We sell to machine builders, and several of them want a balancing lift arm on its own pillar that they can bolt down beside an assembly machine. One person hangs a part on it, guides it with one hand and sets it down gently. Payload is 150 kg at 3.6 m from the pillar's centre. It has to work in to half a metre from the pillar, over at least 270 degrees, and get round the columns and guards of the machine it serves. I expect 300 a year.

The hook should come within 200 mm of the floor and lift at least 1.5 m, at 25 m/min or better with full load. Raising and lowering should take no more than 15 N on the handle. Everything stays under a 3.1 m ceiling, the foot fits a 700 mm square, and the whole thing weighs less than 600 kg. It's for indoor use, 5 to 40 °C. The cells have single-phase 220 V at 10 A and 6 bar air. Customers will swap the hook for their own grippers, which have an M16 stud with a 4 mm cross pin and need an M12 socket with 24 V nearby.

Each unit gets a proof lift at 125%. If someone hits stop or the power fails, the load must hold, and the arm must stay put against a 40 N nudge at the hook. People will also shove it into its end stops, so allow for 300 N at the hook there. Build cost should stay around €8,000. How it's made and who makes it is up to you.

---

**What the pillar has to hold**

The proof load sets the structure: 1.25 × 150 kg, plus about 5 kg of handle, is 1,890 N on the rope. At 3.6 m that is 6.8 kN m. I allow 3.1 kN m for the arms and hoist, an estimate, so I design for 9.9 kN m.

A single beam with a trolley would cover the circle, but the whole beam sweeps every radius at once and cannot go round a machine's column. I choose two arms, 1,900 and 1,700 mm, with an elbow between. Folded, the hook comes to 0.32 m from the pillar's axis.

A free arm runs downhill if its pillar leans, so stiffness decides the pillar. A 298 mm tube with a 9.5 mm wall has I = 90 × 10⁶ mm⁴ and leans about 1 mrad under 9.9 kN m, or 4 mm at the hook. A 219 × 8 tube would lean three times as far. Bending stress in the chosen tube is only about 16 MPa. Above 1,475 mm I use a turned head with a 15.9 mm wall, because it carries a roller track and the slew stop. That wall over the full height would add 62 kg.

If the slew bearings alone took the tilting moment, they would work across less than 200 mm. Instead a post drops from the lower arm and carries two rollers, which bear on a track 716 mm below the bearings. The horizontal force is then 9.9 / 0.716 = 13.8 kN. With the rollers 45° to each side, each takes 9.8 kN while the arms are in line. The worst pose has the elbow bent about 45°, when one roller takes about 11 kN on two 6205 bearings, 5.6 kN apiece against a static rating of about 7.8 kN. The track is a separate ring, shrunk on after the pillar's butt weld is cold, so no weld crosses the running surface. Eccentric axles move each roller 2 mm either way to meet it.

The foot is a 550 mm hexagon with six gussets and six M20 anchors on a 490 mm circle. The worst anchor sees 2 × 9,900 / (6 × 0.245) = 13 kN. Six levelling screws stand beside them.

**Where the hoist hangs**

At the tip, a 40 kg hoist would add 40 × 3.6² = 518 kg m² to what the operator swings. On the pillar, the rope would have to pass both joints. I hang it on a short tail behind the elbow, where it adds about 107 kg m² with the arm straight and slightly balances the upper arm. The rope runs above the arm to a tip pulley.

The lower arm is box tube, 178 × 127 × 6.35, with a brace at 20°. The upper arm is an 89 mm square tube with a second, shallower tube welded below it for two thirds of its length. With the rated load, bending over the free length falls from 5.5 to 1.7 mm.

The elbow has no rollers, so its two tapered bearings take about 3.4 kN m across 144 mm: 24 kN each, against static ratings over 100 kN. The shaft sees about 140 MPa just above its lower seat, so it is 42CrMo4. It is hollow, with a 30 mm way for the mains cable. Two diaphragms inside the lower arm carry the elbow pad's load into the side walls.

**Swinging, parking and stopping**

Motors on both swings would mean two more servos and reducers. With €8,000 to spend, the operator swings the arms and only the lift is driven. Each joint stops short of a full turn, 322° at the pillar and 328° at the elbow, so cables pass through the shafts without power slip rings.

For parking, an 80 mm air cylinder at each joint presses a lined shoe on a disc with 2,900 N. At the pillar that holds 2,900 × 0.4 × 0.161 = 187 N m, at the elbow 126 N m. The valve is open without power, so a stop sets both brakes, and a check valve keeps the air in.

A 300 N shove gives 1,080 N m at the slew stop. If the contact moves right to the end of the 28 mm pin, bending at its root is about 97 MPa. At the elbow the same shove gives 510 N m, or 2.9 kN on a stop 175 mm from the axis. Polyurethane buffers soften both stops.

**Lift and handle**

A 170 mm drum at 60 rpm lifts 32 m/min. The rated load needs 1,520 N × 0.085 m = 129 N m and the proof load 160 N m. A 1.5 kW servo through a 50:1 reducer gives 4.77 × 50 × 0.94 = 224 N m. A 1 kW motor would give about 150 N m continuously, so the proof load would run it in overload. The motor's 8 N m brake holds the load after a stop.

The 5 mm rope bends over 34 rope diameters at the drum and 22 at the pulley. Three turns remain on the drum at the lowest hook. Switches at both ends of the lift back up the encoder.

The grip slides 4 mm each way between two springs. Each has 0.46 N/mm × 12 mm = 5.5 N of preload and 7.4 N at full travel. The grip's own weight brings the upward push to about 9.5 N. A load cell above it weighs the load, and a thrust bearing lets the handle turn. The threads in line with the load, from the nut on that bearing down to the hook, are cross-pinned.

**Making and assembling 300 a year**

The frames are mostly sawn tube and laser-cut plate in S355, welded and painted. Castings would need patterns for shapes that stock tube already gives. Bearing seats are finished after welding, because the heat moves them.

The hoist's housing is an aluminium extrusion, about a tonne a year. Its two end covers come from one ABS mould, which therefore makes 600 a year; the near one gets the fan. The handle's head is three ABS mouldings. Pulley, grip and rope guides are turned acetal. Motor, reducer, drive, bearings, cylinders, load cell and hook are bought.

Mains and air enter the pillar, rise through the slew shaft and loop over into the lower arm. Mains goes on through the elbow to a plug on the hoist. A coiled cable serves the handle.

The fitters anchor and level the pillar, lower the first arm over its shaft, set the rollers, then stack the upper arm the same way. The hoist arrives built up except for its near cover and hatch cover, hangs in two keyholes and is bolted. The rope then goes in and is hooked to the drum through a hatch, which also serves for changing it. The near cover, the handle and the coiled cable follow.

**Check against the brief**

- 150 kg at 3.6 m: pillar, rollers and elbow bearings carry it by the sums above; fatigue of the elbow's shaft and welds is still to be worked out, and the 125% proof lift is to be tested on each unit.
- Working area: met, from 0.32 to 3.6 m over 322°. The close radii are reached with the elbow folded to one side only. Getting round columns depends on where they stand, which is to be asked of the buyer.
- Hook height and lift: met, 131 mm from the floor and 1,750 mm of lift.
- Speed: met, 32 m/min.
- Handle force: about 9.5 N calculated; friction is to be tested, as is the push that swings the arms.
- Height: met, 2.82 m over the braking resistor.
- Foot: met, 632 mm across corners.
- Mass: 520 kg estimated, to be weighed.
- Supply: 1,600 W at 220 V is 7.3 A at a power factor of 1. Below a power factor of 0.73 it exceeds 10 A, as single-phase drives without correction usually do. So correction must be added, or the power limited, and the current then tested, both steady and while accelerating. The brakes work at 6 bar.
- 5 to 40 °C: to be tested. The acetal pulley's bearing seats are 0.2 mm tight so that they still grip when warm, but creep loosens them too, so aged pulleys belong in that test.
- Tools: the handle has an M12 socket with 24 V, and an M16 socket with a 4 mm cross hole. Each tool's stud has to be drilled through that hole once it is tight, but the customers' studs already have theirs. This stays open: the M16 socket must change to suit them, from the buyer's drawing.
- Holding after a stop: met by calculation. The motor's brake holds 8 × 50 = 400 N m at the drum against 160. The slew brake holds 52 N at full reach, the elbow 74 N, against 40 N. They are parking brakes and slip under a hard push. They also need trapped air, so leakage over a long outage is to be tested.
- 300 N into the stops: both pins hold a steady push, at 97 and about 40 MPa against a yield of at least 325. The post's wall behind the slew buffers has yet to be calculated; running impacts are to be tested.
- €8,000: not costed; quotes are needed before release. One driven axis, stock tube and the shared cover mould serve it.

There are three more weak spots. The brace hangs below 2 m within 1.1 m of the pillar, where a tall person can hit it. A glued channel of 20 mm foam covers its underside and sides there, and runs on until the steel is 2.05 m up. It softens a knock but doesn't prevent one, so the hazard remains until a shallower brace is designed. The mains cable twists about 165° each way at the elbow, and its life is to be tested. Mains and signal cables also share one duct past the drum, so interference needs a test.

design.py (build123d, millimetres) builds the pieces and their assembly, and ends with product, the parts list, where each made piece names the folder of its shop programs. Its other words: bodies: what moves as one, the first standing still; joins: how the copies of a body hold; joints: a tree, each at 0 in the pose drawn; stops: copies that meet at the end of a range; couples: gears, screws, belts and cables; followers: pushed along until they touch; springs: their two ends; cables: drawn only; order: each copy with the way it comes from, and how far; show: about six seconds of the product at work; stands: false if it is held, hung or bolted down; mounted: what a wall, door or bench holds; carries: the load of its use; yearly: how many are made in a year; spec: the ratings, loads, sizes and flows of such a product; drives: what moves each axis; tools: tool points with their payload; unit: two parts of one bought reducer or screw. Part 1 of 5:

FILE: design.py
"""Pillar-mounted folding jib with a servo rope hoist: 150 kg at 3.6 m."""

import functools
import math
from types import SimpleNamespace as Sizes

from build123d import *


# ---- Stock ----
PLATE_1, PLATE_3, PLATE_5, PLATE_6, PLATE_8 = 1.52, 3.04, 4.76, 6.35, 7.94
PLATE_13, PLATE_16, PLATE_19 = 12.7, 15.88, 19.05
TUBE_W, TUBE_NARROW, TUBE_WALL = 88.9, 63.5, 4.76  # the square and the oblong tube

# ---- Axes ----
INNER_REACH, OUTER_REACH = 1900, 1700
FOLD = 11  # between the arms
LIFT_UP, LIFT_DOWN = 700, 1050
GRIP_TRAVEL, BRAKE_GAP = 4, 2
PAYLOAD, PUSH = 150, 300  # kg on the hook; N by hand at the tip, against a stop

# ---- Base and pillar ----
BASE_FLATS, BASE_TURN, BASE_DRAIN = 550, 21, 100
ANCHOR_CIRCLE, ANCHOR_SPREAD, ANCHOR_HOLE, ANCHOR_H = 490, 13, 22, 85  # floor face: six M20 anchors, drawn from the floor up
GUSSET_H, GUSSET_W, GUSSET_LAND = 560, 150, 12
PILLAR_D, PILLAR_WALL, PILLAR_TOP = 298.45, 9.525, 2170
TOP_PLATE_T, SPIGOT_H = 20, 8
BAND_Z, BAND_H, BAND_D = 1555, 85, 308
# The track is a ring without a weld, shrunk onto the turned head; its seat and the top plate's register are cut in one chucking
BAND_SEAT = Sizes(d=299, tight=0.09, collar=303, collar_h=6, land=80)  # the land lies between the track and the butt weld
PILLAR_HEAD_WALL, REGISTER_D, REGISTER_DEPTH, REGISTER_PLAY = 15.875, 274, SPIGOT_H + 1, 0.1
BACKING_D, WELD_BEVEL = 276, 7.5  # a lip behind the butt weld's root, loose in the raw tube; 45 degree grooves, which the welds fill
PILLAR_HEAD_Z = BAND_Z - BAND_SEAT.land
PILLAR_L, PILLAR_HEAD_L = PILLAR_HEAD_Z - PLATE_19, PILLAR_TOP - TOP_PLATE_T - PILLAR_HEAD_Z
LUG_Z, LUG_TURN, LUG_D, LUG_L, LUG_SPIGOT = 1855, -77, 28, 36, 25
PAD_Z, PAD_W, PAD_H, PAD_SCREWS = 850, 90, 130, (40, 114)
ISOLATOR_TURN, VALVE_TURN, PILLAR_WAY = 171, 81, 50
EARTH_DROP = 115  # the pillar's earth screw, below the isolator

# ---- Swing joints: heights from the underside of the shaft's flange; all inside the housings ----
ARM_Z, ARM_H, ARM_W, ARM_WALL = 2220, 177.8, 127, 6.35
ARM_TOP = ARM_Z + ARM_H
# The lower bearing is one size larger than the upper, so that its cone passes thread and upper seat freely
SLEW = Sizes(z=PILLAR_TOP, low_bore=85, low_outer=130, bore=80, outer=125, width=29, way=40, pilot=70,  # bearings 32017 and 32016
             flange_d=160, flange_h=22, screw=12, screw_circle=130, seal_d=100, seal_w=12,
             housing_d=209.55, housing_bore=114.3, housing_z=25, housing_h=219, top_seat=37, flat=82,
             nut_z=270, nut_d=110, nut_h=32, cap_circle=175,
             disc_d=368, disc_hole=164, disc_circle=250, brake_r=161)
ELBOW = Sizes(z=ARM_TOP + PLATE_16, low_bore=65, low_outer=100, bore=60, outer=95, width=23, way=30, pilot=50,  # bearings 32013 and 32012
              flange_d=124, flange_h=17, screw=10, screw_circle=100, seal_d=80, seal_w=10,
              housing_d=165.1, housing_bore=88.9, housing_z=20, housing_h=212, top_seat=47, flat=69,
              nut_z=208, nut_d=80, nut_h=16, cap_circle=140,
              disc_d=264, disc_hole=128, disc_circle=148, brake_r=109)
for _pivot in (SLEW, ELBOW):
    _pivot.seal_z = _pivot.flange_h + _pivot.screw + 2  # the housing is recessed over the flange's screws
    _pivot.recess_d = _pivot.screw_circle + 1.5 * _pivot.screw + 5
    _pivot.lower_z = _pivot.seal_z + _pivot.seal_w + 2
    _pivot.top = _pivot.housing_z + _pivot.housing_h
    _pivot.upper_z = _pivot.top - _pivot.top_seat + _pivot.width
    _pivot.thread_z, _pivot.end = _pivot.nut_z - 1, _pivot.nut_z + _pivot.nut_h + 2
FLANGE_SCREWS, PILOT_H, NUT_PITCH, RELIEF_W, LEAD_IN = 8, 7, 2, 4, 12
CAP_H, CAP_SPIGOT, CAP_EDGE = 14, 4, 3
CAP_ROOF, GLAND_WAY = 8, 16.5  # where the elbow's cap takes its gland
SPACER_D, CAP_SEAL_D, CAP_SEAL_W = 95, 115, 12
TIGHT, SLIDE, PLAY = 0.02, 0.01, 0.05  # on diameters: a pressed ring, a bearing's slip fit, a pilot
CUP_TIGHT, ACETAL_TIGHT, STRETCH = 0.04, 0.09, 1.03  # a P7 seat for the cups; a seat in acetal; what holds rubber

# ---- Lower arm, post, brace and rollers ----
ARM_END = INNER_REACH + 85
NOSE_R, NOSE_ANGLE = 105, 55
ARM_GLAND_X, HOSE_IN_X, HOSE_OUT_X, SIDE_GLAND_X = 330, 285, 1690, 1440  # from the slew axis
HOSE_IN_Y, HOSE_OUT_Y = -26, 44
CABLE_GROMMET, HOSE_GROMMET = Sizes(hole=40, bore=30, d=46, barb=42), Sizes(hole=10, bore=6.4, d=13, barb=11.2)
GROMMET_LIP = 1.5
ACCESS = Sizes(d=50, cover=(82, 82), screws=(60, 60))  # in the far wall, where cable and hose are drawn out
JUNCTION_BOX, ARM_EARTH_X = (76, 100, 40), ARM_GLAND_X + 100  # on the far wall
TUBE_PLAY = 1.5  # a side, wherever raw box tube is fitted; the welds bridge it
DIAPHRAGM_COPE, SEAM_NOTCH = 10, 6  # two plates inside the arm, under the edges of the elbow's pad
POST_X = 254
YOKE_Z, YOKE_EAR, YOKE_R = 1540, 34, 160
YOKE_TOP, YOKE_BOTTOM = (275, 90), (260, 50)  # how far back each plate reaches, and its half width there
POST_Z = YOKE_Z + 2 * PLATE_13 + TUBE_W
ROLLER_D, ROLLER_H, ROLLER_TURN = 72, 82, 45
ROLLER_R = (BAND_D + ROLLER_D) / 2
ECCENTRIC = Sizes(throw=2, top=30, bottom=20, play=0.06, flats=24, flats_h=10)  # sets each roller to the track
WHEEL_BEARING = Sizes(bore=25, outer=52, width=15, ring=33.6)  # 6205
AXLE_L, AXLE_SPACER_D, AXLE_THREAD = TUBE_W - 0.4, 31.75, 24  # goes in between welded plates
WHEEL_GAP = (AXLE_L - ROLLER_H) / 2
BRACE_SLOPE, BRACE_X, BRACE_MITRE = 20, 1700, 60  # 60 is the saw's limit and a heel fills the rest
BRACE_Z = ARM_Z - (BRACE_X - POST_X) * math.tan(math.radians(BRACE_SLOPE)) + TUBE_W / 2 / math.cos(math.radians(BRACE_SLOPE))
BRACE_L = ((ARM_Z - BRACE_Z - TUBE_W / 2 * math.cos(math.radians(BRACE_SLOPE))) / math.sin(math.radians(BRACE_SLOPE))
           + TUBE_W / 2 * math.tan(math.radians(BRACE_MITRE)))
HEEL_TOE = 90 - BRACE_MITRE - BRACE_SLOPE
HEEL_L = TUBE_W / math.sin(math.radians(BRACE_SLOPE))
HEEL_H = TUBE_W / math.cos(math.radians(BRACE_MITRE)) * math.sin(math.radians(HEEL_TOE))
HEEL_LAND = 1.5
BRACE_PAD = Sizes(t=20, edge=12, start=25, length=1000)  # along the brace, from the post's weld to where the steel is over 2 m up

# ---- Swing brakes and stops ----
CYLINDER = Sizes(d=110, h=52, bore=80, circle=92, seat=42, rod=20, out=6, port_z=36)
CYLINDER_PAD = Sizes(side=84, blank=9.53, t=8.5, hole=26)  # lifts the slew brake's cylinder over the head's fillet weld
SLEW_CYLINDER_Z, ROD_WAY = ARM_TOP + CYLINDER_PAD.t, 24
BRAKE_ROD_D, ROD_STUD = 20, 14
SHOE, LINING_D, LINING_T = Sizes(d=46, h=18, socket=9, recess=2), 42, 5
BUSH = Sizes(d=25, h=16, flange_d=30, flange_h=2.5)
ELBOW_DISC_Z = ELBOW.z + ELBOW.housing_z - PLATE_8
SHOE_LIFT, ROD_SEAT = BRAKE_GAP + LINING_T - SHOE.recess, SHOE.h - SHOE.socket
SLEW_SHOE_Z, ELBOW_SHOE_Z = PILLAR_TOP + PLATE_8 + SHOE_LIFT, ELBOW_DISC_Z - SHOE_LIFT
SLEW_ROD_L = SLEW_CYLINDER_Z - CYLINDER.out - SLEW_SHOE_Z - ROD_SEAT
ELBOW_ROD_L = ELBOW_SHOE_Z - ROD_SEAT - ARM_Z - CYLINDER.out
SLEW_BUFFER = Sizes(width=34, height=64, thick=32, above=20, screw=20, seat=14)  # between post and pillar
ELBOW_BUFFER = Sizes(bore=25, d=60, h=23)
STOP_R, STOP_FOOT_H, STOP_SPIGOT = 175, 4, 20
DOG = Sizes(d=38, h=23, spigot=20, turn=-8, screw=10, ear=24, flank=25)  # under an ear of the elbow's disc

# ---- Upper arm: x from the elbow ----
UPPER_Z, UPPER_END, STIFFENER_END = 2547, 1570, 1142
UPPER_SOCKET, UPPER_GLAND = (125, 18), (1540, 22)  # where the signal cable enters and leaves the arm
ELBOW_GLAND = Sizes(thread=15, foot=4, bend=28, nut=22)  # grips the mains cable on the cap, and turns with it
TAIL_EARTH_Z = 30  # along the tail
TAIL_Z, TAIL_FLAT, HOIST_FACE = 2530, 76, 148
TAIL_PLATE_Z, TAIL_PLATE_W, TAIL_PLATE_H = 2514, 127, 155
HANGER = Sizes(d=13, bore=8.2, length=13.1, flange_d=20, flange_h=4, drop=18)  # the hoist hangs in two keyholes before it is bolted
ROPE_D, ROPE_Z = 5, 2730
PULLEY = Sizes(pitch=110, d=122, width=2 * WHEEL_BEARING.width + WHEEL_GAP, rim=16, rim_d=90, groove=3, tight=0.2)  # the acetal still grips its bearings when warm
PULLEY_X, PULLEY_Z = OUTER_REACH - PULLEY.pitch / 2, ROPE_Z - PULLEY.pitch / 2
CHEEK_X = 1495
CHEEK = [(0, 0), (111, 0), (156, 73), (213, 73), (213, 153), (237, 153), (237, 212), (113, 212), (0, 89)]
KEEPERS = [(153, 199), (200, 201), (93, 23)]  # on the cheek; the first stands close over the pulley's rim, and keeps a slack rope in
KEEPER_D, KEEPER_THREAD = 15.875, 14
SOCKET_PLATE_W, SOCKET_Y = 24, 28
FAIRLEAD_R, FAIRLEAD_Z = 16, UPPER_Z + CHEEK[3][1]
BELL = Sizes(throat=13, curve=45, d=28, below=15, spigot=20, above=8.5, groove=(19, 1.5))  # the fairlead's bush
LIMIT_AT, PLUNGER_L = (-4, -28), 20  # the paddle lands on the bush before the plunger bottoms
PADDLE = Sizes(t=PLATE_3, width=22, tail=6, nose=18, slot=6.2, sway=9, keyhole=12, keyhole_at=15)  # on the plunger, round the rope
LIMIT_TRIP, LIMIT_STROKE = 2, 6  # the striker presses the plunger in that far at the top of the lift
SOCKET_X, SOCKET_Z = CHEEK_X + CHEEK[4][0] + SOCKET_PLATE_W / 2, UPPER_Z + CHEEK[4][1]
TIP_BOX = Sizes(length=80, height=40, lid=5, screws=18, gland_y=30, gland_z=18)  # over the socket, between the cheeks
SPACER = Sizes(bore=4.3, d=8, h=10)  # under the braking resistor and the coil's upper clip

# ---- Hoist: x toward the elbow, y up, z along the drum toward the near cover; all inside ----
HOIST_HALF = 120
HOIST_CORNERS = [(HOIST_HALF, 114, 15), (10, 138, 150), (-94, 138, 35)]  # x, y, radius; the lower half is their mirror image
HOIST_BACK = (-124, 400)  # x and radius of the bowed back
HOUSING_FROM, HOUSING_TO, HOUSING_WALL = -200, 80, 5
VENT_L, VENT_W, VENT_X, VENT_Z = 56, 8, -36, (-170, -154, -138, -122, -106, -90, -74, -16, 0, 16)
COVER_DEPTH, COVER_WALL, COVER_GAP, COVER_LAP, COVER_DRAFT = 205, 3, 2.6, 15, 2
COVER_CREASE, COVER_SLOPE, COVER_EDGE = -20, 13, 14
COVER_SCREW_X, COVER_SCREW_Z = -36, 8
COVER_PAD = Sizes(width=14, play=0.25, draft=0.6)  # bears on the housing under each screw, and runs out in the wall
GRILLE = Sizes(y=48, z=95, rows=9, pitch=7, length=30, width=4, rib=3)  # low and high in each cover's back
FAN = Sizes(side=80, t=25, bore=76, hub=32, screws=71.5, rail=8.5, lift=2.5, grip=3.3, hole=5, seat=9)  # draws the air out through the near cover's high grille
HATCH = Sizes(length=88, width=60, cover=(102, 76), screws=(86, 58))  # in the sloping top: the rope is inspected and changed through it
FRAME_GAP, FRAME_PLAY = 80, 2.5  # this play and the covers' gap take up the extrusion's scatter
FRAME_OUT = FRAME_GAP / 2 + PLATE_16
FRAME_MID = FRAME_GAP / 2 + PLATE_16 / 2
MOUNT_Y, FRAME_SCREW_Y = (-85, 12), 55  # the upper bolts stand clear above the elbow's housing
POST_R, POST_START, POST_THREAD, SLEEVE_D, SLEEVE_BORE = 99.25, 18, 18, 22.225, 16.5  # the sleeves stand too close for a slack turn to cross a crest
FRAME_WAYS, FRAME_WAY_D = [(-66, 102), (24, -110)], 26  # behind and under the drum, away from the running rope
DUCT = Sizes(d=28, bore=22, spigot=15)
WINDOW_D, WINDOW_CIRCLE = 36, 124  # cooling air
DRUM = Sizes(pitch_d=170, d=169, start=-30, end=38.5, bore=140, play=0.15, web_bore=108, web=10, circle=124,
             lead=6, depth=2, floor=2.9, turns=5.1, anchor=12, slot=6.35, slot_ends=(-18, 3.5))  # a keyhole takes the rope's stop
KEYHOLE_SCREW = Sizes(d=5, length=16, at=(-6, 75))  # a set screw across the keyhole's slot shuts the rope in
# A roller lies on the rope's turns and drops when the rope under it runs out, with some three turns left
LOW_LIMIT = Sizes(body=(28, 46, 16), at=(97, -65), screws=(19, 3), lead=-8, shaft=8, shaft_at=16, swing=5, roller=17.5, roller_turn=-9, roller_z=(7.5, 15.5))
HUB = Sizes(d=48, start=-46, step=0, clear=34, seat=38, end=53, washer=32)
HUB_BEARING = Sizes(bore=40, outer=68, width=15, ring=49)  # 6008
REDUCER = Sizes(d=115, body=110, adapter=38, pilot=80, circle=100, screw=10, shaft=25, shaft_l=55, key=8, key_out=3, ratio=50)
KEYWAY_TO = REDUCER.shaft / 2 + REDUCER.key_out + 0.3  # DIN 6885 key 8 x 7
MOTOR = Sizes(side=100, stator=105, brake=42, encoder=25, pilot=95, circle=115, shaft=19, shaft_l=45, torque=4.77, rpm=3000)
MOTOR_Z = -FRAME_OUT - REDUCER.body - REDUCER.adapter
GUIDE_D, GUIDE_BORE, GUIDE_L, GUIDE_SCREWS, ROPE_WAY = 57, 29, 45, 43, 31  # the rope wanders 20 mm along the drum
MAINS_ENTRY, SIGNAL_ENTRY, HOIST_EARTH = (90, -95), (90, -130), (-40, -95)  # y and z on the front wall
INLET_TAIL, RESISTOR_ENTRY = 10, (98, -165)  # y and z on the back
TRAY = Sizes(x=5, t=PLATE_5, length=192, height=190, foot=40, bend=8, screw_y=84, screw_x=28)
DRIVE = Sizes(length=150, width=140, height=70, at=(102, 0), turn=90, holes=(160, 110))
SUPPLY = Sizes(length=92, width=62, height=30, at=(132, -60), turn=0, holes=(102, 0))
FILTER = Sizes(length=56, width=44, height=36, at=(51, 68), turn=0, holes=(66, 0))
CONTACTOR = Sizes(length=45, width=45, height=50, at=(46, -12), turn=90, holes=(55, 0))
RESISTOR = Sizes(length=165, width=56, height=26, z=-65, holes=(175, 40))  # in free air, on top of the housing
EAR_T, EAR_W = 4, 10
MAIN_BOARD = Sizes(length=96, width=76, at=(138, 54), holes=(86, 66), lift=12)
BOARD_T, EARTH_AT = 1.6, (24, -72)
MAIN_PLUGS = dict(supply=(-29, -31), brake=(-12, -31), contactor=(8, -31), valve=(24, -31), handle=(-22, 31), drive=(8, 31), low_limit=(29, 31), fan=(35, -25))

# ---- Coil, swivel, handle and hook: heights above the floor ----
COIL, MAINS_D = Sizes(d=100, cable=8, turns=18), 9
PLUG_L, ANGLED_REACH, ANGLED_RISE = 44, 20, 26
SWIVEL_Z, SWIVEL_D, SWIVEL_H = 1625, 76, 77
SWIVEL = Sizes(ring_room=16, web=25, cavity=40, circle=58, socket_z=25, screw_z=8)
WIRE_POCKET = Sizes(d=18, r=23.5, top=34)  # behind the socket, over the slip ring's leads
FORK = Sizes(flange=8, pilot=3, boss=46, width=40, slot=11.2, height=48, eye=32, bolt=16)
FORK_Z = SWIVEL_Z + SWIVEL_H
FOOTER_D, FOOTER_T, FOOTER_Z, CLIP_R, CLIP_TURN = 112, PLATE_5, FORK_Z + FORK.flange, 40, -90
TOP_CLIP_R, TOP_CLIP_TURN = 36, 100  # under the fairlead: the coil hangs by it, not by its plug
SOCKET_TAIL = 6.5
EYE_Z, FERRULE_TOP = FORK_Z + FORK.eye, 1795
STRIKER = Sizes(d=22, tip=8, foot=17.5, flank=25, t=16, bore=5.5, socket=8)  # rides on the rope's buffer and lifts the limit's paddle
STRIKER_TOP = round(FAIRLEAD_Z - PLUNGER_L - PADDLE.t + LIMIT_TRIP - LIFT_UP)
ROPE_BUFFER = Sizes(bore=6.5, d=16, h=STRIKER_TOP - STRIKER.t - FERRULE_TOP)
STRIKER_SOCKET = round(ROPE_BUFFER.d / STRETCH, 1)
THRUST = Sizes(bore=20, outer=35, width=10)  # 51104
STEM_WASHER, CASTLE_H, CASTLE_SLOT = Sizes(bore=13, d=35, t=5), 15, 5  # DIN 6340 and DIN 935, M12
THRUST_Z = SWIVEL_Z + SWIVEL.ring_room + SWIVEL.web
SLIP_RING = Sizes(bore=25, d=56, h=28, rotor=37, collar=10)
LOAD_CELL = Sizes(d=32, h=54, thread=19, flats=22, end=15)
STUD_L, LOCK_PIN = 17, Sizes(d=3, length=22, depth=10)
STUD_TORQUE = 40  # N m, before the studs are drilled: some 17 kN, which keeps the shoulders shut under a side push
SPANNER_W, STEM_FLATS, FOOT_FLATS = 12.7, Sizes(across=22, z=3), Sizes(across=27, z=17)
HEAD_Z, BASE_H, BAND_HEIGHT, TOP_H = 1503, 21, 46, 53
HEAD_BOTTOM, HEAD_BAND, HEAD_EDGE, HEAD_DRAFT = (84, 70, 16), (128, 114, 24), 1.5, 1  # length, width, corner
HEAD_TOP, HEAD_CROWN, CROWN_H = (112, 100, 22), (94, 82, 20), 12
HEAD_MOUTH, HEAD_FLOOR, SHELL_WALL, HEAD_SCREWS = (98, 86, 24), 24, 3, (82, 70)
CORE_FLATS, CORE_BORE = 19.05, 12.4
HANDLE_TURN = 38
HANDLE_BOARD = Sizes(outline=(100, 88, 26), hole=35, magnet_hole=8, holes=(84, 36), z=27)
HANDLE_PLUGS = dict(ring=(0, 38), cell=(-44, 0), display=(-15, -29), buttons=(-2, -29), stop=(9, -29), tool=(19, -29), hand=(25, 29))
DISPLAY_W, DISPLAY_H, BUTTON_X, PANEL_Z, STOP_Z = 34, 20, 26, 25, 20
PANEL_Y, HEAD_SCREW_SEAT, LIP_H, HEAD_BOSS = HEAD_BAND[1] / 2, 14, 2.5, 8.6
HEAD_WELL, BAND_POST = HEAD_SCREW_SEAT + 2.5, 8.4  # the band's posts stand on the base's screw wells
CELL_Z = HEAD_Z + HEAD_FLOOR
STEM_Z = CELL_Z + LOAD_CELL.h
GRIP = Sizes(z=1364, d=36, top_d=63.5, top_h=10, foot_d=62, foot_h=8, pin_r=25, pocket_d=27, bore=20)
PIN_SEAT, GRIP_PIN_DEPTH, GRIP_PIN_L, MAGNET_L = 5.97, 8, 45, 10
GRIP_BUSHING, PIN_BUSHING = Sizes(d=24, h=30, sunk=6), Sizes(bore=6, d=12, h=19, z=3)  # ball bushings KH1630 and LM6
BEAM, BEAM_WAY = (0, 25), 7  # a hand on the grip breaks a light beam beside it
SHAFT_D, SHAFT_FOOT_D, SHAFT_FOOT_H, HOOK_THREAD, HOOK_PIN_Z = 16, 31.75, 34, 18, 9  # tool face: M16 with a cross pin
SHAFT_Z, SHAFT_TOP = GRIP.z - GRIP_TRAVEL - SHAFT_FOOT_H, HEAD_Z - STEM_WASHER.t
GRIP_H = SHAFT_TOP - GRIP_TRAVEL - GRIP.z
# Each spring presses a seat on a circlip of the shaft with 5.5 N; the grip rests between the seats, and lifts one of them as it moves
SPRING = Sizes(wire=1.3, d=19.5, coils=9, free=36, fitted=24)
SEAT_D, SEAT_T, CLIP_GROOVE = 26.5, PLATE_1, (15.2, 1.1)  # DIN 471, 16 x 1
GRIP_POCKET = SPRING.fitted + SEAT_T - GRIP_TRAVEL
SEAT_FACES = (GRIP.z + GRIP_POCKET, GRIP.z + GRIP_H - GRIP_POCKET)
HOOK = Sizes(ring=27, wire=9, link=38, link_wire=8, drop=50, bowl=29, thick=14)

# ---- ISO threads and heads ----
PITCH = {3: 0.5, 4: 0.7, 5: 0.8, 6: 1, 8: 1.25, 10: 1.5, 12: 1.75, 16: 2, 20: 2.5}
CLEARANCE = {3: 3.4, 4: 4.5, 5: 5.5, 6: 6.6, 8: 9, 10: 11, 12: 13.5}
CAP_HEAD = {4: 7, 5: 8.5, 6: 10, 8: 13, 10: 16, 12: 18}
COUNTERBORE = {4: 8, 5: 10, 6: 11, 8: 15, 10: 18, 12: 20}
ROUND_HEAD = {3: (5.6, 2.4), 4: (7.6, 2.2), 5: (9.5, 2.75), 6: (10.5, 3.3), 10: (17.5, 5.5)}
FLATS = {4: 7, 8: 13, 10: 16, 12: 18, 16: 24, 20: 30}
GLAND = {12: (15, 16.7, 22, 7), 16: (19, 21.2, 25, 10)}  # flats, dome, height, bore
SUNK = 2.24  # a countersunk head, in diameters

UP = (Align.CENTER, Align.CENTER, Align.MIN)
DOWN = (Align.CENTER, Align.CENTER, Align.MAX)


# ======== Sketches and features ========

def polar(radius, degrees):
    return radius * math.cos(math.radians(degrees)), radius * math.sin(math.radians(degrees))


def circle_of(diameter, count, start=0):
    return [polar(diameter / 2, start + 360 * k / count) for k in range(count)]


def corners(length, width):
    return sorted({(sx * length / 2, sy * width / 2) for sx in (-1, 1) for sy in (-1, 1)})


def on_top(points, z):
    return [(x, y, z) for x, y in points]


def underneath(points, z):
    return [Plane((x, y, z), x_dir=(1, 0, 0), z_dir=(0, 0, -1)) for x, y in points]


def spread(plane, points):
    return [plane.shift_origin(plane.from_local_coords(point)) for point in points]


def radial(radius, degrees, z):
    """A plane on a round wall: z points outward, y up."""
    return Plane((*polar(radius, degrees), z), x_dir=(*polar(1, degrees + 90), 0), z_dir=(*polar(1, degrees), 0))


def half_section(outside, inside=()):
    """Half of a turned piece, from steps (diameter, from, to) less bores of the same form."""
    with BuildSketch(Plane.XZ) as sketch:
        for steps, mode in ((outside, Mode.ADD), (inside, Mode.SUBTRACT)):
            for d, z0, z1 in steps:
                with Locations((0, z0)):
                    Rectangle(d / 2, z1 - z0, align=Align.MIN, mode=mode)
    return sketch.sketch


def profile(points, plane=Plane.XZ):
    with BuildSketch(plane) as sketch:
        with BuildLine():
            Polyline(*points, close=True)
        make_face()
    return sketch.sketch


def box_section(width, height, wall, plane=Plane.XY):
    with BuildSketch(plane) as sketch:
        RectangleRounded(width, height, 2 * wall)
        RectangleRounded(width - 2 * wall, height - 2 * wall, wall, mode=Mode.SUBTRACT)
    return sketch.sketch


def octagon(sizes, z, radius=8, grow=0):
    length, width, corner = sizes
    with BuildSketch(Plane.XY.offset(z)) as sketch:
        Rectangle(length + 2 * grow, width + 2 * grow)
        chamfer(sketch.vertices(), corner + 0.586 * grow)
        fillet(sketch.vertices(), radius + grow)
    return sketch.sketch


def hexagon(flats, z=0):
    with BuildSketch(Plane.XY.offset(z)) as sketch:
        RegularPolygon(flats / 2, 6, major_radius=False)
    return sketch.sketch


def rims(part, *circles):
    """The round edges about z that have these (diameter, height)."""
    return [e for e in part.edges().filter_by(GeomType.CIRCLE) if math.hypot(e.arc_center.X, e.arc_center.Y) < 1e-3
            and any(abs(2 * e.radius - d) < 1e-3 and abs(e.arc_center.Z - z) < 1e-3 for d, z in circles)]


def drilled(places, d, depth):
    with Locations(*places):
        Cylinder(d / 2, depth, align=DOWN, mode=Mode.SUBTRACT)


def tapped(places, d, depth, pitch=None):
    """Blind threads; the core hole runs three pitches deeper."""
    pitch = pitch or PITCH[d]
    drilled(places, d, depth)
    drilled(places, d - pitch, depth + 3 * pitch)


def counterbored(places, screw, depth):
    drilled(places, CLEARANCE[screw], depth)
    drilled(places, COUNTERBORE[screw], screw + 0.5)


def countersunk(places, screw, depth):
    drilled(places, CLEARANCE[screw], depth)
    with Locations(*places):
        Cone(screw / 2, SUNK * screw / 2, (SUNK - 1) * screw / 2, align=DOWN, mode=Mode.SUBTRACT)


def make_ring(bore, d, height, edge=0):
    with BuildPart() as ring:
        revolve(half_section([(d, 0, height)], [(bore, 0, height)]))
        if edge:
            chamfer(ring.edges().filter_by(GeomType.CIRCLE), edge)
    return ring.part


# ======== Base and pillar ========

ANCHORS = circle_of(ANCHOR_CIRCLE, 6, 30 + ANCHOR_SPREAD)
LEVELLERS = circle_of(ANCHOR_CIRCLE, 6, 30 - ANCHOR_SPREAD)


def make_base_plate():
    with BuildPart() as plate:
        extrude(hexagon(BASE_FLATS), PLATE_19)
        fillet(plate.edges().filter_by(Axis.Z), 10)
        drilled([(0, 0, PLATE_19)], BASE_DRAIN, PLATE_19)
        drilled(on_top(ANCHORS, PLATE_19), ANCHOR_HOLE, PLATE_19)
        drilled(on_top(LEVELLERS, PLATE_19), 16, PLATE_19)
    return plate.part


def make_gusset():
    land = GUSSET_LAND
    with BuildPart() as gusset:
        extrude(profile([(land, 0), (GUSSET_W, 0), (GUSSET_W, land), (land, GUSSET_H), (0, GUSSET_H), (0, land)], Plane.XY), PLATE_13)
    return gusset.part


PILLAR_HOLES = [radial(PILLAR_D / 2, turn, PAD_Z - PLATE_19) for turn in (ISOLATOR_TURN, VALVE_TURN)]
LUG_HOLE = radial(PILLAR_D / 2, LUG_TURN, LUG_Z - PILLAR_HEAD_Z)
PILLAR_EARTH = radial(PILLAR_D / 2, ISOLATOR_TURN, PAD_Z - EARTH_DROP - PLATE_19)


def make_pillar():
    with BuildPart() as pillar:
        revolve(half_section([(PILLAR_D, 0, PILLAR_L)], [(PILLAR_D - 2 * PILLAR_WALL, 0, PILLAR_L)]))
        drilled(PILLAR_HOLES, PILLAR_WAY, 2 * PILLAR_WALL)
        drilled([PILLAR_EARTH], 4, 2 * PILLAR_WALL)
    return pillar.part


def make_track_band():
    return make_ring(BAND_SEAT.d, BAND_D, BAND_H, 0.5)


def make_pillar_head():
    s, top, seat = BAND_SEAT, PILLAR_HEAD_L, BAND_SEAT.d + BAND_SEAT.tight
    with BuildPart() as tube:
        revolve(half_section([(BACKING_D, -SPIGOT_H, 0), (PILLAR_D, 0, top), (s.collar, s.land - s.collar_h, s.land), (seat, s.land, s.land + BAND_H)],
                             [(PILLAR_D - 2 * PILLAR_HEAD_WALL, -SPIGOT_H, top), (REGISTER_D, top - REGISTER_DEPTH, top)]))
        chamfer(rims(tube, (PILLAR_D, 0), (PILLAR_D, top)), WELD_BEVEL)
        chamfer(rims(tube, (BACKING_D, -SPIGOT_H), (REGISTER_D, top)), 1)
        chamfer(rims(tube, (seat, s.land + BAND_H)), 0.3)
        drilled([LUG_HOLE], LUG_SPIGOT, 2 * PILLAR_HEAD_WALL)
    return tube.part


SLEW_DISC_SCREWS = circle_of(SLEW.disc_circle, 6, 30)


def make_pillar_top():
    spigot = REGISTER_D - REGISTER_PLAY
    with BuildPart() as top:
        revolve(half_section([(spigot, -SPIGOT_H, 0), (PILLAR_D, 0, TOP_PLATE_T)], [(SLEW.pilot, -SPIGOT_H, TOP_PLATE_T)]))
        chamfer(rims(top, (spigot, -SPIGOT_H), (PILLAR_D, TOP_PLATE_T), (SLEW.pilot, TOP_PLATE_T)), 1)
        drilled(on_top(flange_screws(SLEW), TOP_PLATE_T), SLEW.screw, TOP_PLATE_T + SPIGOT_H)
        drilled(on_top(SLEW_DISC_SCREWS, TOP_PLATE_T), 8, TOP_PLATE_T + SPIGOT_H)
    return top.part


def make_slew_stop():
    spigot = LUG_SPIGOT - 0.2
    with BuildPart() as stop:
        revolve(half_section([(spigot, -PILLAR_HEAD_WALL, 0), (LUG_D, 0, LUG_L)]))
        chamfer(rims(stop, (spigot, -PILLAR_HEAD_WALL), (LUG_D, LUG_L)), 1)
    return stop.part


def make_elbow_stop():
    spigot, shank, top = STOP_SPIGOT - 0.2, round(ELBOW_BUFFER.bore * STRETCH, 1), STOP_FOOT_H + ELBOW_BUFFER.h
    with BuildPart() as stop:
        revolve(half_section([(spigot, -ARM_WALL, 0), (ELBOW_BUFFER.d, 0, STOP_FOOT_H), (shank, STOP_FOOT_H, top)]))
        chamfer(rims(stop, (spigot, -ARM_WALL), (shank, top)), 0.8)
        fillet(rims(stop, (shank, STOP_FOOT_H)), 0.8)
    return stop.part


def make_pillar_pad():
    with BuildPart() as pad:
        with BuildSketch():
            RectangleRounded(PAD_W, PAD_H, 6)
            Circle(CABLE_GROMMET.hole / 2, mode=Mode.SUBTRACT)
        extrude(amount=PLATE_6)
        drilled(on_top(corners(*PAD_SCREWS), PLATE_6), 5, PLATE_6)
    return pad.part


# ======== Swing joints ========

def flange_screws(pivot):
    return circle_of(pivot.screw_circle, FLANGE_SCREWS, 180 / FLANGE_SCREWS)


def cap_screws(pivot):
    return circle_of(pivot.cap_circle, 4, 45)


def pivot_shaft(p):
    """Hollow for the cable: pilot, flange, seal land, lower seat with a long lead-in, upper seat, lock nut thread."""
    pilot, relief, low, cone = p.pilot - PLAY, p.thread_z - RELIEF_W, p.low_bore - SLIDE, p.lower_z + p.width
    with BuildPart() as shaft:
        revolve(half_section([(pilot, -PILOT_H, 0), (p.flange_d, 0, p.flange_h), (p.seal_d, p.flange_h, p.lower_z), (low, p.lower_z, cone),
                              (p.bore - SLIDE, cone, relief), (p.bore - 1.5 * NUT_PITCH, relief, p.thread_z), (p.bore, p.thread_z, p.end)]))
        with Locations((0, 0, cone)):
            Cone(low / 2, (p.bore - SLIDE) / 2, LEAD_IN, align=UP)
        drilled([(0, 0, p.end)], p.way, p.end + PILOT_H)
        chamfer(rims(shaft, (pilot, -PILOT_H), (p.flange_d, p.flange_h), (p.seal_d, p.lower_z), (p.way, -PILOT_H), (p.way, p.end)), 1)
        chamfer(rims(shaft, (p.bore, p.end)), 1.5)
        fillet(rims(shaft, (low, p.lower_z), (p.seal_d, p.flange_h)), 1.4)
        drilled(on_top(flange_screws(p), p.flange_h), CLEARANCE[p.screw], p.flange_h)
    return shaft.part


def make_slew_shaft():
    return pivot_shaft(SLEW)


def make_elbow_shaft():
    return pivot_shaft(ELBOW)


def cup_seats(p):
    """Diameter, from and to of the lower and the upper seat; they are finished in line after welding."""
    return (p.low_outer - CUP_TIGHT, 0, p.lower_z + p.width - p.housing_z), (p.outer - CUP_TIGHT, p.housing_h - p.top_seat, p.housing_h)


def pivot_housing(p, flats):
    """Two bearing seats back to back, and the flats (turn, distance, from, to) that the tubes are let into."""
    (low, high), recess = cup_seats(p), p.seal_z - p.housing_z
    with BuildPart() as housing:
        revolve(half_section([(p.housing_d, 0, p.housing_h)], [(p.recess_d, 0, recess), low, (p.housing_bore, 0, p.housing_h), high]))
        chamfer(rims(housing, (low[0], recess), (high[0], p.housing_h), (p.housing_d, 0), (p.housing_d, p.housing_h)), 1)
        for turn, distance, z0, z1 in flats:
            with Locations(radial(distance, turn, (z0 + z1) / 2)):
                Box(p.housing_d, z1 - z0, p.housing_d / 2, align=UP, mode=Mode.SUBTRACT)
        tapped(on_top(cap_screws(p), p.housing_h), 6, 14)
    return housing.part


def flat_for(p, turn, distance, z, height):
    foot = p.z + p.housing_z
    return turn, distance, z - foot - TUBE_PLAY, z + height - foot + TUBE_PLAY


HEAD_FLATS = [flat_for(SLEW, 180, SLEW.flat, ARM_Z, ARM_H)]
ELBOW_FLATS = [flat_for(ELBOW, 0, ELBOW.flat, UPPER_Z - TUBE_NARROW, TUBE_W + TUBE_NARROW), flat_for(ELBOW, 180, TAIL_FLAT, TAIL_Z, TUBE_W)]
ELBOW_DISC_SCREWS, ELBOW_DOG = circle_of(ELBOW.disc_circle, 8, 22.5), polar(STOP_R, DOG.turn)


def make_head_housing():
    return pivot_housing(SLEW, HEAD_FLATS)


def make_elbow_housing():
    with BuildPart() as housing:
        add(pivot_housing(ELBOW, ELBOW_FLATS))
        tapped(underneath(ELBOW_DISC_SCREWS, 0), 6, 14)
    return housing.part


def pivot_cap(p, bores):
    spigot = p.outer - 0.1
    with BuildPart() as cap:
        revolve(half_section([(spigot, -CAP_SPIGOT, 0), (p.housing_d, 0, CAP_H)], bores))
        chamfer(rims(cap, (p.housing_d, CAP_H)), CAP_EDGE)
        chamfer(rims(cap, (spigot, -CAP_SPIGOT), (bores[0][0], -CAP_SPIGOT)), 0.8)
        countersunk(on_top(cap_screws(p), CAP_H), 6, CAP_H)
    return cap.part


def make_head_cap():
    return pivot_cap(SLEW, [(CAP_SEAL_D - TIGHT, -CAP_SPIGOT, CAP_SEAL_W - CAP_SPIGOT), (SPACER_D + 2, -CAP_SPIGOT, CAP_H)])


def make_elbow_cap():
    return pivot_cap(ELBOW, [(ELBOW.nut_d + 5, -CAP_SPIGOT, CAP_H - CAP_ROOF), (GLAND_WAY, -CAP_SPIGOT, CAP_H)])


def make_slew_spacer():
    return make_ring(SLEW.bore + 0.2, SPACER_D, SLEW.nut_z - SLEW.upper_z, 1)


def make_slew_disc():
    with BuildPart() as disc:
        add(make_ring(SLEW.disc_hole, SLEW.disc_d, PLATE_8))
        countersunk(on_top(SLEW_DISC_SCREWS, PLATE_8), 8, PLATE_8)
    return disc.part


def make_elbow_disc():
    with BuildPart() as disc:
        with BuildSketch(Plane.XY.rotated((0, 0, DOG.turn))) as outline:
            tip = STOP_R + DOG.ear / math.sin(math.radians(DOG.flank))
            half = tip * math.tan(math.radians(DOG.flank))
            Polygon((0, -half), (tip, 0), (0, half), align=None)
            fillet(outline.vertices().sort_by(Axis.X)[-1], DOG.ear)
            Circle(ELBOW.disc_d / 2)
            Circle(ELBOW.disc_hole / 2, mode=Mode.SUBTRACT)
        extrude(amount=PLATE_8)
        countersunk(underneath(ELBOW_DISC_SCREWS, 0), 6, PLATE_8)
        drilled(underneath([ELBOW_DOG], 0), DOG.spigot, PLATE_8)
    return disc.part


def make_stop_dog():
    spigot, top = DOG.spigot - PLAY, PLATE_8 - 1
    with BuildPart() as dog:
        revolve(half_section([(DOG.d, -DOG.h, 0), (spigot, 0, top)], [(DOG.screw, -DOG.h, top)]))
        chamfer(rims(dog, (DOG.d, -DOG.h), (spigot, top)), 1)
    return dog.part


def make_elbow_pad():
    with BuildPart() as pad:
        add(make_ring(ELBOW.pilot, ARM_W, PLATE_16))
        chamfer(rims(pad, (ELBOW.pilot, PLATE_16), (ARM_W, PLATE_16)), 1)
        drilled(on_top(flange_screws(ELBOW), PLATE_16), ELBOW.screw, PLATE_16)
    return pad.part


def brake_rod(length):
    """A plain rod with an M10 stud for the piston: drawn back with the cylinder, it frees the shoe for relining."""
    end = length + ROD_STUD
    with BuildPart() as rod:
        revolve(half_section([(BRAKE_ROD_D - 0.1, 0, length), (7.7, length, length + 3), (10, length + 3, end)]))
        chamfer(rims(rod, (10, end), (BRAKE_ROD_D - 0.1, length)), 1)
        chamfer(rims(rod, (BRAKE_ROD_D - 0.1, 0)), 0.4)
    return rod.part


def make_slew_brake_rod():
    return brake_rod(SLEW_ROD_L)


def make_elbow_brake_rod():
    return brake_rod(ELBOW_ROD_L)


SHOE_SCREW = radial(SHOE.d / 2, 90, SHOE.h - SHOE.socket / 2)


def make_brake_shoe():
    """The lining lies in a recess, which takes its shear; a set screw keeps the shoe on the rod."""
    s, recess = SHOE, LINING_D + 0.2
    with BuildPart() as shoe:
        revolve(half_section([(s.d, 0, s.h)], [(recess, 0, s.recess), (BRAKE_ROD_D, ROD_SEAT, s.h)]))
        chamfer(rims(shoe, (s.d, s.h), (BRAKE_ROD_D, s.h)), 0.5)
        drilled([SHOE_SCREW], 5, s.d / 2)
    return shoe.part


def make_cylinder_pad():
    """Faced after welding, square to the rod's bush."""
    p = CYLINDER_PAD
    with BuildPart() as pad:
        with BuildSketch():
            RectangleRounded(p.side, p.side, 6)
            Circle(p.hole / 2, mode=Mode.SUBTRACT)
        extrude(amount=p.t)
        drilled(on_top(CYLINDER_SCREWS, p.t), 6, p.t)
    return pad.part


def make_brake_lining():
    with BuildPart() as lining:
        Cylinder(LINING_D / 2, LINING_T, align=DOWN)
    return lining.part


# ======== Lower arm ========

ELBOW_BRAKE_X = ELBOW.brake_r - INNER_REACH
CYLINDER_SCREWS = circle_of(CYLINDER.circle, 4, 45)
ARM_HOLES = [  # x, y, wall (1 top, -1 bottom), diameter, how it is finished
    *[(x - SLEW.brake_r, y, 1, 6, "tap") for x, y in CYLINDER_SCREWS],
    *[(x + ELBOW_BRAKE_X, y, -1, 6, "tap") for x, y in CYLINDER_SCREWS],
    (-SLEW.brake_r, 0, 1, ROD_WAY, "drill"), (-SLEW.brake_r, 0, -1, BUSH.d, "ream"),
    (ELBOW_BRAKE_X, 0, -1, ROD_WAY, "drill"), (ELBOW_BRAKE_X, 0, 1, BUSH.d, "ream"),
    (-INNER_REACH, 0, 1, ELBOW.pilot, "flat"), (-INNER_REACH, 0, -1, CABLE_GROMMET.hole, "flat"),
    (STOP_R - INNER_REACH, 0, 1, STOP_SPIGOT, "drill"), (-ARM_GLAND_X, 0, 1, 16, "gland"),
    (-HOSE_IN_X, HOSE_IN_Y, 1, HOSE_GROMMET.hole, "drill"), (-HOSE_OUT_X, HOSE_OUT_Y, -1, HOSE_GROMMET.hole, "drill")]
BOX_HOLE, ARM_EARTH, *ACCESS_HOLES = (Plane((-x, ARM_W / 2, 0), x_dir=(-1, 0, 0), z_dir=(0, 1, 0)) for x in (ARM_GLAND_X, ARM_EARTH_X, SIDE_GLAND_X, HOSE_OUT_X))
BOX_SCREWS = spread(BOX_HOLE, corners(*PAD_SCREWS))
ACCESS_SCREWS = [place for hole in ACCESS_HOLES for place in spread(hole, corners(*ACCESS.screws))]


def make_lower_arm():
    with BuildPart() as arm:
        extrude(box_section(ARM_W, ARM_H, ARM_WALL, Plane.YZ.offset(-ARM_END)), ARM_END - SLEW.flat)
        for x, y, wall, d, _ in ARM_HOLES:
            drilled([Plane((x, y, wall * ARM_H / 2), z_dir=(0, 0, wall))], d, 2 * ARM_WALL)
        for places, d in (([BOX_HOLE], CABLE_GROMMET.hole), (BOX_SCREWS, 5), ([ARM_EARTH], 4), (ACCESS_HOLES, ACCESS.d), (ACCESS_SCREWS, 6)):
            drilled(places, d, 2 * ARM_WALL)
    return arm.part


def make_diaphragm():
    """Takes the elbow's moment from the top wall into the side walls: it is pushed up against the first and welded to all three
    through the arm's open end. The notches pass the tube's inside seam, on whichever wall that lies."""
    width, height = (size - 2 * (ARM_WALL + TUBE_PLAY) for size in (ARM_W, ARM_H))
    with BuildPart() as plate:
        with BuildSketch() as outline:
            Rectangle(width, height)
            chamfer(outline.vertices(), DIAPHRAGM_COPE)
            with Locations(*corners(width, 0), *corners(0, height)):
                Circle(SEAM_NOTCH, mode=Mode.SUBTRACT)
        extrude(amount=PLATE_13)
    return plate.part


def cover_plate(size, screws, screw, thickness):
    with BuildPart() as cover:
        with BuildSketch():
            RectangleRounded(*size, 8)
            with Locations(*corners(*screws)):
                Circle(CLEARANCE[screw] / 2, mode=Mode.SUBTRACT)
        extrude(amount=thickness)
    return cover.part


def make_arm_cover():
    return cover_plate(ACCESS.cover, ACCESS.screws, 6, PLATE_5)


def make_gland_plate():
    with BuildPart() as plate:
        add(make_arm_cover())
        drilled([(0, 0, PLATE_5)], 16, PLATE_5)  # M16 x 1.5
    return plate.part


def make_nose_plate():
    with BuildPart() as nose:
        revolve(half_section([(2 * NOSE_R, 0, ARM_W)], [(2 * (NOSE_R - PLATE_3), 0, ARM_W)]), revolution_arc=2 * NOSE_ANGLE)
    return nose.part


def make_nose_cheek():
    inner = NOSE_R - PLATE_3
    with BuildPart() as cheek:
        with BuildSketch():
            Circle(inner)
            split(bisect_by=Plane.YZ.offset(polar(inner, NOSE_ANGLE)[0]))
        extrude(amount=PLATE_6)
    return cheek.part


def oblong_tube(length):
    with BuildPart() as tube:
        extrude(box_section(TUBE_NARROW, TUBE_W, TUBE_WALL), length)
    return tube.part


def make_drop_post():
    return oblong_tube(ARM_Z - POST_Z)


def make_yoke_web():
    return oblong_tube(TUBE_W)


def make_stop_rib():
    b = SLEW_BUFFER
    with BuildPart() as rib:
        Box(b.width, b.height, PLATE_13, align=UP)
        drilled([(0, -b.screw, PLATE_13)], 6, PLATE_13)
    return rib.part


ROLLERS = [polar(ROLLER_R, 180 + side * ROLLER_TURN) for side in (-1, 1)]
THROW_TURNS = [180 + side * (ROLLER_TURN - 90) for side in (-1, 1)]  # along the track: the middle of the adjustment
AXLE_HOLES = [tuple(Vector(roller) + polar(ECCENTRIC.throw, turn))[:2] for roller, turn in zip(ROLLERS, THROW_TURNS)]


def yoke_plate(back, half, hole):
    with BuildPart() as plate:
        with BuildSketch() as outline:
            with BuildLine():
                (x, y), ear = ROLLERS[0], YOKE_EAR
                Polyline((-back, -half), (x - ear / 2, -y - ear), (x + ear, -y - ear), (x + ear, y + ear),
                         (x - ear / 2, y + ear), (-back, half), close=True)
            make_face()
            fillet(outline.vertices(), 25)
            Circle(YOKE_R, mode=Mode.SUBTRACT)
            fillet(outline.vertices().group_by(Axis.X)[-1].sort_by_distance((0, 0, 0))[:2], 5)
            with Locations((TUBE_NARROW / 2 - POST_X, 0)):
                Circle(8, mode=Mode.SUBTRACT)  # drains the post
        extrude(amount=PLATE_13)
        drilled(on_top(AXLE_HOLES, PLATE_13), hole, PLATE_13)
    return plate.part


def make_top_yoke():
    return yoke_plate(*YOKE_TOP, ECCENTRIC.top)


def make_bottom_yoke():
    return yoke_plate(*YOKE_BOTTOM, ECCENTRIC.bottom)


def make_brace():
    with BuildPart() as brace:
        extrude(box_section(TUBE_W, TUBE_NARROW, TUBE_WALL, Plane.YZ.offset(-TUBE_W)), BRACE_L + 2 * TUBE_W)
        split(bisect_by=Plane((0, 0, 0), z_dir=(*polar(1, -BRACE_SLOPE), 0)))
        split(bisect_by=Plane((BRACE_L, 0, 0), z_dir=(*polar(1, BRACE_MITRE), 0)), keep=Keep.BOTTOM)
    return brace.part


def make_brace_heel():
    """A wedge between the brace's mitre and the arm, with a land at each tip."""
    run, toe = 1 / math.tan(math.radians(BRACE_SLOPE)), 1 / math.tan(math.radians(HEEL_TOE))
    start, end = HEEL_LAND * run, HEEL_L - HEEL_LAND * toe
    with BuildPart() as heel:
        extrude(profile([(start, 0), (end, 0), (end, HEEL_LAND), (HEEL_H * run, HEEL_H), (start, HEEL_LAND)]), TUBE_NARROW / 2, both=True)
    return heel.part


def wheel_bores(width, tight=TIGHT):
    seat, b = WHEEL_BEARING.outer - tight, WHEEL_BEARING
    return [(seat, 0, b.width), (b.outer - 6, 0, width), (seat, width - b.width, width)]


def make_roller():
    bores = wheel_bores(ROLLER_H)
    with BuildPart() as roller:
        revolve(half_section([(ROLLER_D, 0, ROLLER_H)], bores))
        chamfer(rims(roller, (ROLLER_D, 0), (ROLLER_D, ROLLER_H)), 2)
        chamfer(rims(roller, (bores[0][0], 0), (bores[0][0], ROLLER_H)), 0.8)
    return roller.part


def spacer_bar(d, length, screw, thread):
    """A round bar with a thread in each end."""
    with BuildPart() as bar:
        Cylinder(d / 2, length, align=UP)
        chamfer(bar.edges().filter_by(GeomType.CIRCLE), 0.5)
        tapped([(0, 0, length), *underneath([(0, 0)], 0)], screw, thread)
    return bar.part


def make_wheel_axle():
    return spacer_bar(WHEEL_BEARING.bore - SLIDE, AXLE_L, 10, AXLE_THREAD)


AXLE_FOOT, AXLE_NECK, AXLE_HEAD, AXLE_EDGE = 1 - PLATE_13, AXLE_L + 0.2, TUBE_W + PLATE_13 + 1 + ECCENTRIC.flats_h, 0.4


def axle_journals():
    """Both ends of a roller's axle, on their own axis."""
    top, bottom = ECCENTRIC.top - ECCENTRIC.play, ECCENTRIC.bottom - ECCENTRIC.play
    with BuildPart() as journals:
        revolve(half_section([(bottom, AXLE_FOOT, AXLE_NECK), (top, AXLE_NECK, AXLE_HEAD)]))
        chamfer(rims(journals, (bottom, AXLE_FOOT), (top, AXLE_HEAD)), 1)
    return journals.part


def make_roller_axle():
    """Turned by its flats until the roller bears on the track, then locked on the bottom yoke by its screw."""
    e = ECCENTRIC
    with BuildPart() as axle:
        Cylinder((WHEEL_BEARING.bore - SLIDE) / 2, AXLE_NECK, align=UP)
        chamfer(axle.edges().filter_by(GeomType.CIRCLE).sort_by(Axis.Z)[0], AXLE_EDGE)
        with Locations((e.throw, 0, 0)):
            add(axle_journals())
        with Locations(*[(e.throw, side * (e.flats + e.top) / 2, AXLE_HEAD) for side in (-1, 1)]):
            Box(e.top, e.top, e.flats_h, align=DOWN, mode=Mode.SUBTRACT)
        tapped(underneath([(e.throw, 0)], AXLE_FOOT), 10, AXLE_THREAD)
    return axle.part


def make_wheel_spacer():
    return make_ring(WHEEL_BEARING.bore + 0.2, AXLE_SPACER_D, WHEEL_GAP)


def make_roller_sleeve():
    return make_ring(WHEEL_BEARING.bore + 0.2, AXLE_SPACER_D, ROLLER_H - 2 * WHEEL_BEARING.width, 0.4)


# ======== Upper arm ========

def make_upper_arm():
    with BuildPart() as arm:
        extrude(box_section(TUBE_W, TUBE_W, TUBE_WALL, Plane.YZ.offset(ELBOW.flat)), UPPER_END - ELBOW.flat)
        drilled([(*UPPER_SOCKET, TUBE_W / 2)], 12, 2 * TUBE_WALL)  # M12 x 1
        drilled([(*UPPER_GLAND, TUBE_W / 2)], 16, 2 * TUBE_WALL)  # M16 x 1.5
    return arm.part


STIFFENER_MID = STIFFENER_END - TUBE_NARROW / 2

def make_stiffener():
    with BuildPart() as tube:
        extrude(box_section(TUBE_NARROW, TUBE_W, TUBE_WALL, Plane.YZ.offset(ELBOW.flat)), STIFFENER_END)
        split(bisect_by=Plane((STIFFENER_MID, 0, 0), z_dir=(1, -1, 0)), keep=Keep.BOTTOM)
    return tube.part


def make_stiffener_cap():
    with BuildPart() as cap:
        with BuildSketch():
            RectangleRounded(TUBE_NARROW * math.sqrt(2) - 7, TUBE_W - 4, 8)
            Circle(2, mode=Mode.SUBTRACT)  # vents the tube
        extrude(amount=PLATE_3)
    return cap.part


TAIL_L, TAIL_EARTH = HOIST_FACE - PLATE_13 - TAIL_FLAT, radial(TUBE_NARROW / 2, 180, TAIL_EARTH_Z)


def make_tail():
    with BuildPart() as tail:
        add(oblong_tube(TAIL_L))
        drilled([TAIL_EARTH], 4, TUBE_WALL)
    return tail.part


DRUM_Z = ROPE_Z - DRUM.pitch_d / 2
TAIL_HANGERS, TAIL_BOLTS = ([(side * FRAME_MID, DRUM_Z + y - TAIL_PLATE_Z - TAIL_PLATE_H / 2) for side in (-1, 1)] for y in MOUNT_Y)


def make_tail_plate():
    with BuildPart() as plate:
        with BuildSketch():
            RectangleRounded(TAIL_PLATE_W, TAIL_PLATE_H, 6)
            with Locations(*TAIL_BOLTS):
                Circle(CLEARANCE[8] / 2, mode=Mode.SUBTRACT)
            with Locations(*[(x, y + HANGER.drop / 2) for x, y in TAIL_HANGERS]):
                SlotCenterToCenter(HANGER.drop, HANGER.d + 0.4, rotation=90, mode=Mode.SUBTRACT)
            with Locations(*[(x, y + HANGER.drop) for x, y in TAIL_HANGERS]):
                Circle(HANGER.flange_d / 2 + 0.5, mode=Mode.SUBTRACT)
        extrude(amount=PLATE_13)
    return plate.part


def make_hanger_bush():
    h, top = HANGER, HANGER.length + HANGER.flange_h
    with BuildPart() as bush:
        revolve(half_section([(h.d, 0, h.length), (h.flange_d, h.length, top)], [(h.bore, 0, top)]))
        chamfer(rims(bush, (h.flange_d, h.length), (h.flange_d, top)), 0.8)
    return bush.part


CHEEK_AXLE = (PULLEY_X - CHEEK_X, PULLEY_Z - UPPER_Z)


def make_tip_cheek():
    with BuildPart() as cheek:
        with BuildSketch() as outline:
            Polygon(*CHEEK, align=None)
            fillet(outline.vertices(), 3)
            with Locations(CHEEK_AXLE):
                Circle(CLEARANCE[10] / 2, mode=Mode.SUBTRACT)
            with Locations(*KEEPERS):
                Circle(CLEARANCE[6] / 2, mode=Mode.SUBTRACT)
        extrude(amount=PLATE_5)
    return cheek.part


TIP_BOX_SCREWS = corners(0, TIP_BOX.screws)


def make_socket_plate():
    """Welded from below: the terminal box stands on it."""
    with BuildPart() as plate:
        Box(SOCKET_PLATE_W, TUBE_W, PLATE_5, align=UP)
        drilled([(0, SOCKET_Y, PLATE_5)], 12, PLATE_5)  # M12 x 1
        drilled(on_top(TIP_BOX_SCREWS, PLATE_5), CLEARANCE[4], PLATE_5)
    return plate.part


TOP_CLIP_AT = polar(TOP_CLIP_R, TOP_CLIP_TURN)


def make_fairlead():
    """Carries the rope's bush, the limit switch and the coil's upper clip; the rope is at the origin."""
    with BuildPart() as plate:
        with BuildSketch():
            Circle(FAIRLEAD_R)
            split(bisect_by=Plane.YZ)
            with Locations((-FAIRLEAD_R, 0)):
                Rectangle(FAIRLEAD_R + CHEEK_X + CHEEK[3][0] - OUTER_REACH, TUBE_W, align=(Align.MIN, Align.CENTER))
        extrude(amount=PLATE_5)
        drilled([(0, 0, PLATE_5)], BELL.spigot, PLATE_5)
        drilled([(*LIMIT_AT, PLATE_5)], 12.2, PLATE_5)
        drilled([(*TOP_CLIP_AT, PLATE_5)], 4, PLATE_5)
    return plate.part


LIMIT_REACH = math.hypot(*LIMIT_AT)


def make_limit_paddle():
    """The rope is at the origin, in a slot whose keyhole passes its stop. The paddle turns with the plunger, and so gives way to a slanting rope."""
    p, start = PADDLE, -LIMIT_REACH - PADDLE.tail
    with BuildPart() as paddle:
        with BuildSketch():
            with Locations((start, 0)):
                RectangleRounded(p.nose - start, p.width, p.tail, align=(Align.MIN, Align.CENTER))
            with Locations(((p.sway - p.keyhole_at) / 2, 0)):
                SlotCenterToCenter(p.sway + p.keyhole_at, p.slot, mode=Mode.SUBTRACT)
            with Locations((-p.keyhole_at, 0)):
                Circle(p.keyhole / 2, mode=Mode.SUBTRACT)
            with Locations((-LIMIT_REACH, 0)):
                Circle(CLEARANCE[4] / 2, mode=Mode.SUBTRACT)
        extrude(amount=p.t)
    return paddle.part


def make_fairlead_bush():
    """A bell mouth: a slanting rope runs on its curve and reaches the pulley in its plane."""
    b, (groove, width) = BELL, BELL.groove
    spigot, clip = b.spigot - 0.2, PLATE_5 + 0.1
    with BuildPart() as bush:
        revolve(half_section([(b.d, -b.below, 0), (spigot, 0, clip), (groove, clip, clip + width), (spigot, clip + width, b.above)]))
        with BuildSketch(Plane.XZ):
            with Locations((0, -b.below)):
                Rectangle(b.d / 2, b.below + b.above, align=Align.MIN)
            with Locations((b.throat / 2 + b.curve, PLATE_5)):
                Circle(b.curve, mode=Mode.SUBTRACT)
            with Locations((b.throat / 2, PLATE_5)):
                Rectangle(b.d, b.above, align=Align.MIN, mode=Mode.SUBTRACT)
        revolve(mode=Mode.SUBTRACT)
        chamfer(rims(bush, (b.d, -b.below), (spigot, b.above), (b.throat, b.above)), 0.5)
    return bush.part


def make_keeper():
    return spacer_bar(KEEPER_D, AXLE_L, 6, KEEPER_THREAD)


def make_pulley():
    p, bores = PULLEY, wheel_bores(PULLEY.width, PULLEY.tight)
    side, groove = (p.width - p.rim) / 2, (p.pitch - ROPE_D) / 2 + p.groove
    with BuildPart() as pulley:
        revolve(half_section([(p.rim_d, 0, p.width), (p.d, side, side + p.rim)], bores))
        with BuildSketch(Plane.XZ):
            with Locations((groove + p.d / 2, p.width / 2)):
                SlotCenterToCenter(p.d, 2 * p.groove)
        revolve(mode=Mode.SUBTRACT)
        chamfer(rims(pulley, (bores[0][0], 0), (bores[0][0], p.width), (p.d, side), (p.d, side + p.rim)), 0.8)
    return pulley.part


def make_pulley_spacer():
    return make_ring(WHEEL_BEARING.bore + 0.2, AXLE_SPACER_D, (AXLE_L - PULLEY.width) / 2, 0.4)


# ======== Hoist ========

def hoist_outline(grow=0, z=0):
    """The hoist's cross-section, grown or shrunk evenly."""
    points = [*HOIST_CORNERS, (HOIST_BACK[0], 0, HOIST_BACK[1]), *[(x, -y, r) for x, y, r in reversed(HOIST_CORNERS)]]
    with BuildSketch(Plane.XY.offset(z)) as sketch:
        Polygon(*[(x, y) for x, y, _ in points], align=None)
        for x, y, radius in points:
            fillet(sketch.vertices().sort_by_distance((x, y, 0))[0], radius)
        if grow:
            offset(amount=grow)
    return sketch.sketch


def front(y, z, x=HOIST_HALF):
    """A plane on the hoist's flat front wall."""
    return Plane((x, y, z), x_dir=(0, 0, 1), z_dir=(1, 0, 0))


def flank(side, y, z, x=COVER_SCREW_X):
    """A plane on the hoist's top (side 1) or bottom (side -1)."""
    return Plane((x, side * y, z), x_dir=(0, 0, 1), z_dir=(0, side, 0))


HOIST_TOP = HOIST_CORNERS[1][1]
COVER_MOUTHS = (HOUSING_TO - COVER_LAP, HOUSING_FROM + COVER_LAP)
COVER_SCREWS = [(side, z) for z in (COVER_MOUTHS[0] + COVER_SCREW_Z, COVER_MOUTHS[1] - COVER_SCREW_Z) for side in (1, -1)]
COVER_SEAT = HOIST_TOP + COVER_GAP + COVER_WALL - 0.6
MOUNTS = [(y, side * FRAME_MID) for side in (1, -1) for y in MOUNT_Y]
FRAME_SCREWS = [(FRAME_SCREW_Y, side * FRAME_MID) for side in (1, -1)]
GUIDE_HOLES = [(DRUM.pitch_d / 2, side * GUIDE_SCREWS / 2) for side in (1, -1)]
SLOPE_FOOT, SLOPE_HEAD = (Vector(x, y) for x, y, _ in HOIST_CORNERS[:2])
HATCH_FACE = Plane((SLOPE_FOOT + SLOPE_HEAD) / 2, x_dir=(0, 0, 1), z_dir=(SLOPE_HEAD - SLOPE_FOOT).cross(Vector(0, 0, 1)))
HATCH_SCREWS = spread(HATCH_FACE, corners(*HATCH.screws))
BACK_RUN = HOIST_CORNERS[2][0] - HOIST_BACK[0]
BACK_SLOPE = math.degrees(math.atan2(BACK_RUN, HOIST_TOP))
BACK_CENTRE = HOIST_BACK[0] + HOIST_BACK[1] / math.cos(math.radians(BACK_SLOPE))
RESISTOR_FACE = flank(1, HOIST_TOP, RESISTOR.z)
RESISTOR_SCREWS = spread(RESISTOR_FACE, corners(*RESISTOR.holes))
RESISTOR_GLAND = Plane((HOIST_BACK[0] + BACK_RUN * RESISTOR_ENTRY[0] / HOIST_TOP, *RESISTOR_ENTRY), x_dir=(0, 0, 1), z_dir=(*polar(1, 180 - BACK_SLOPE), 0))
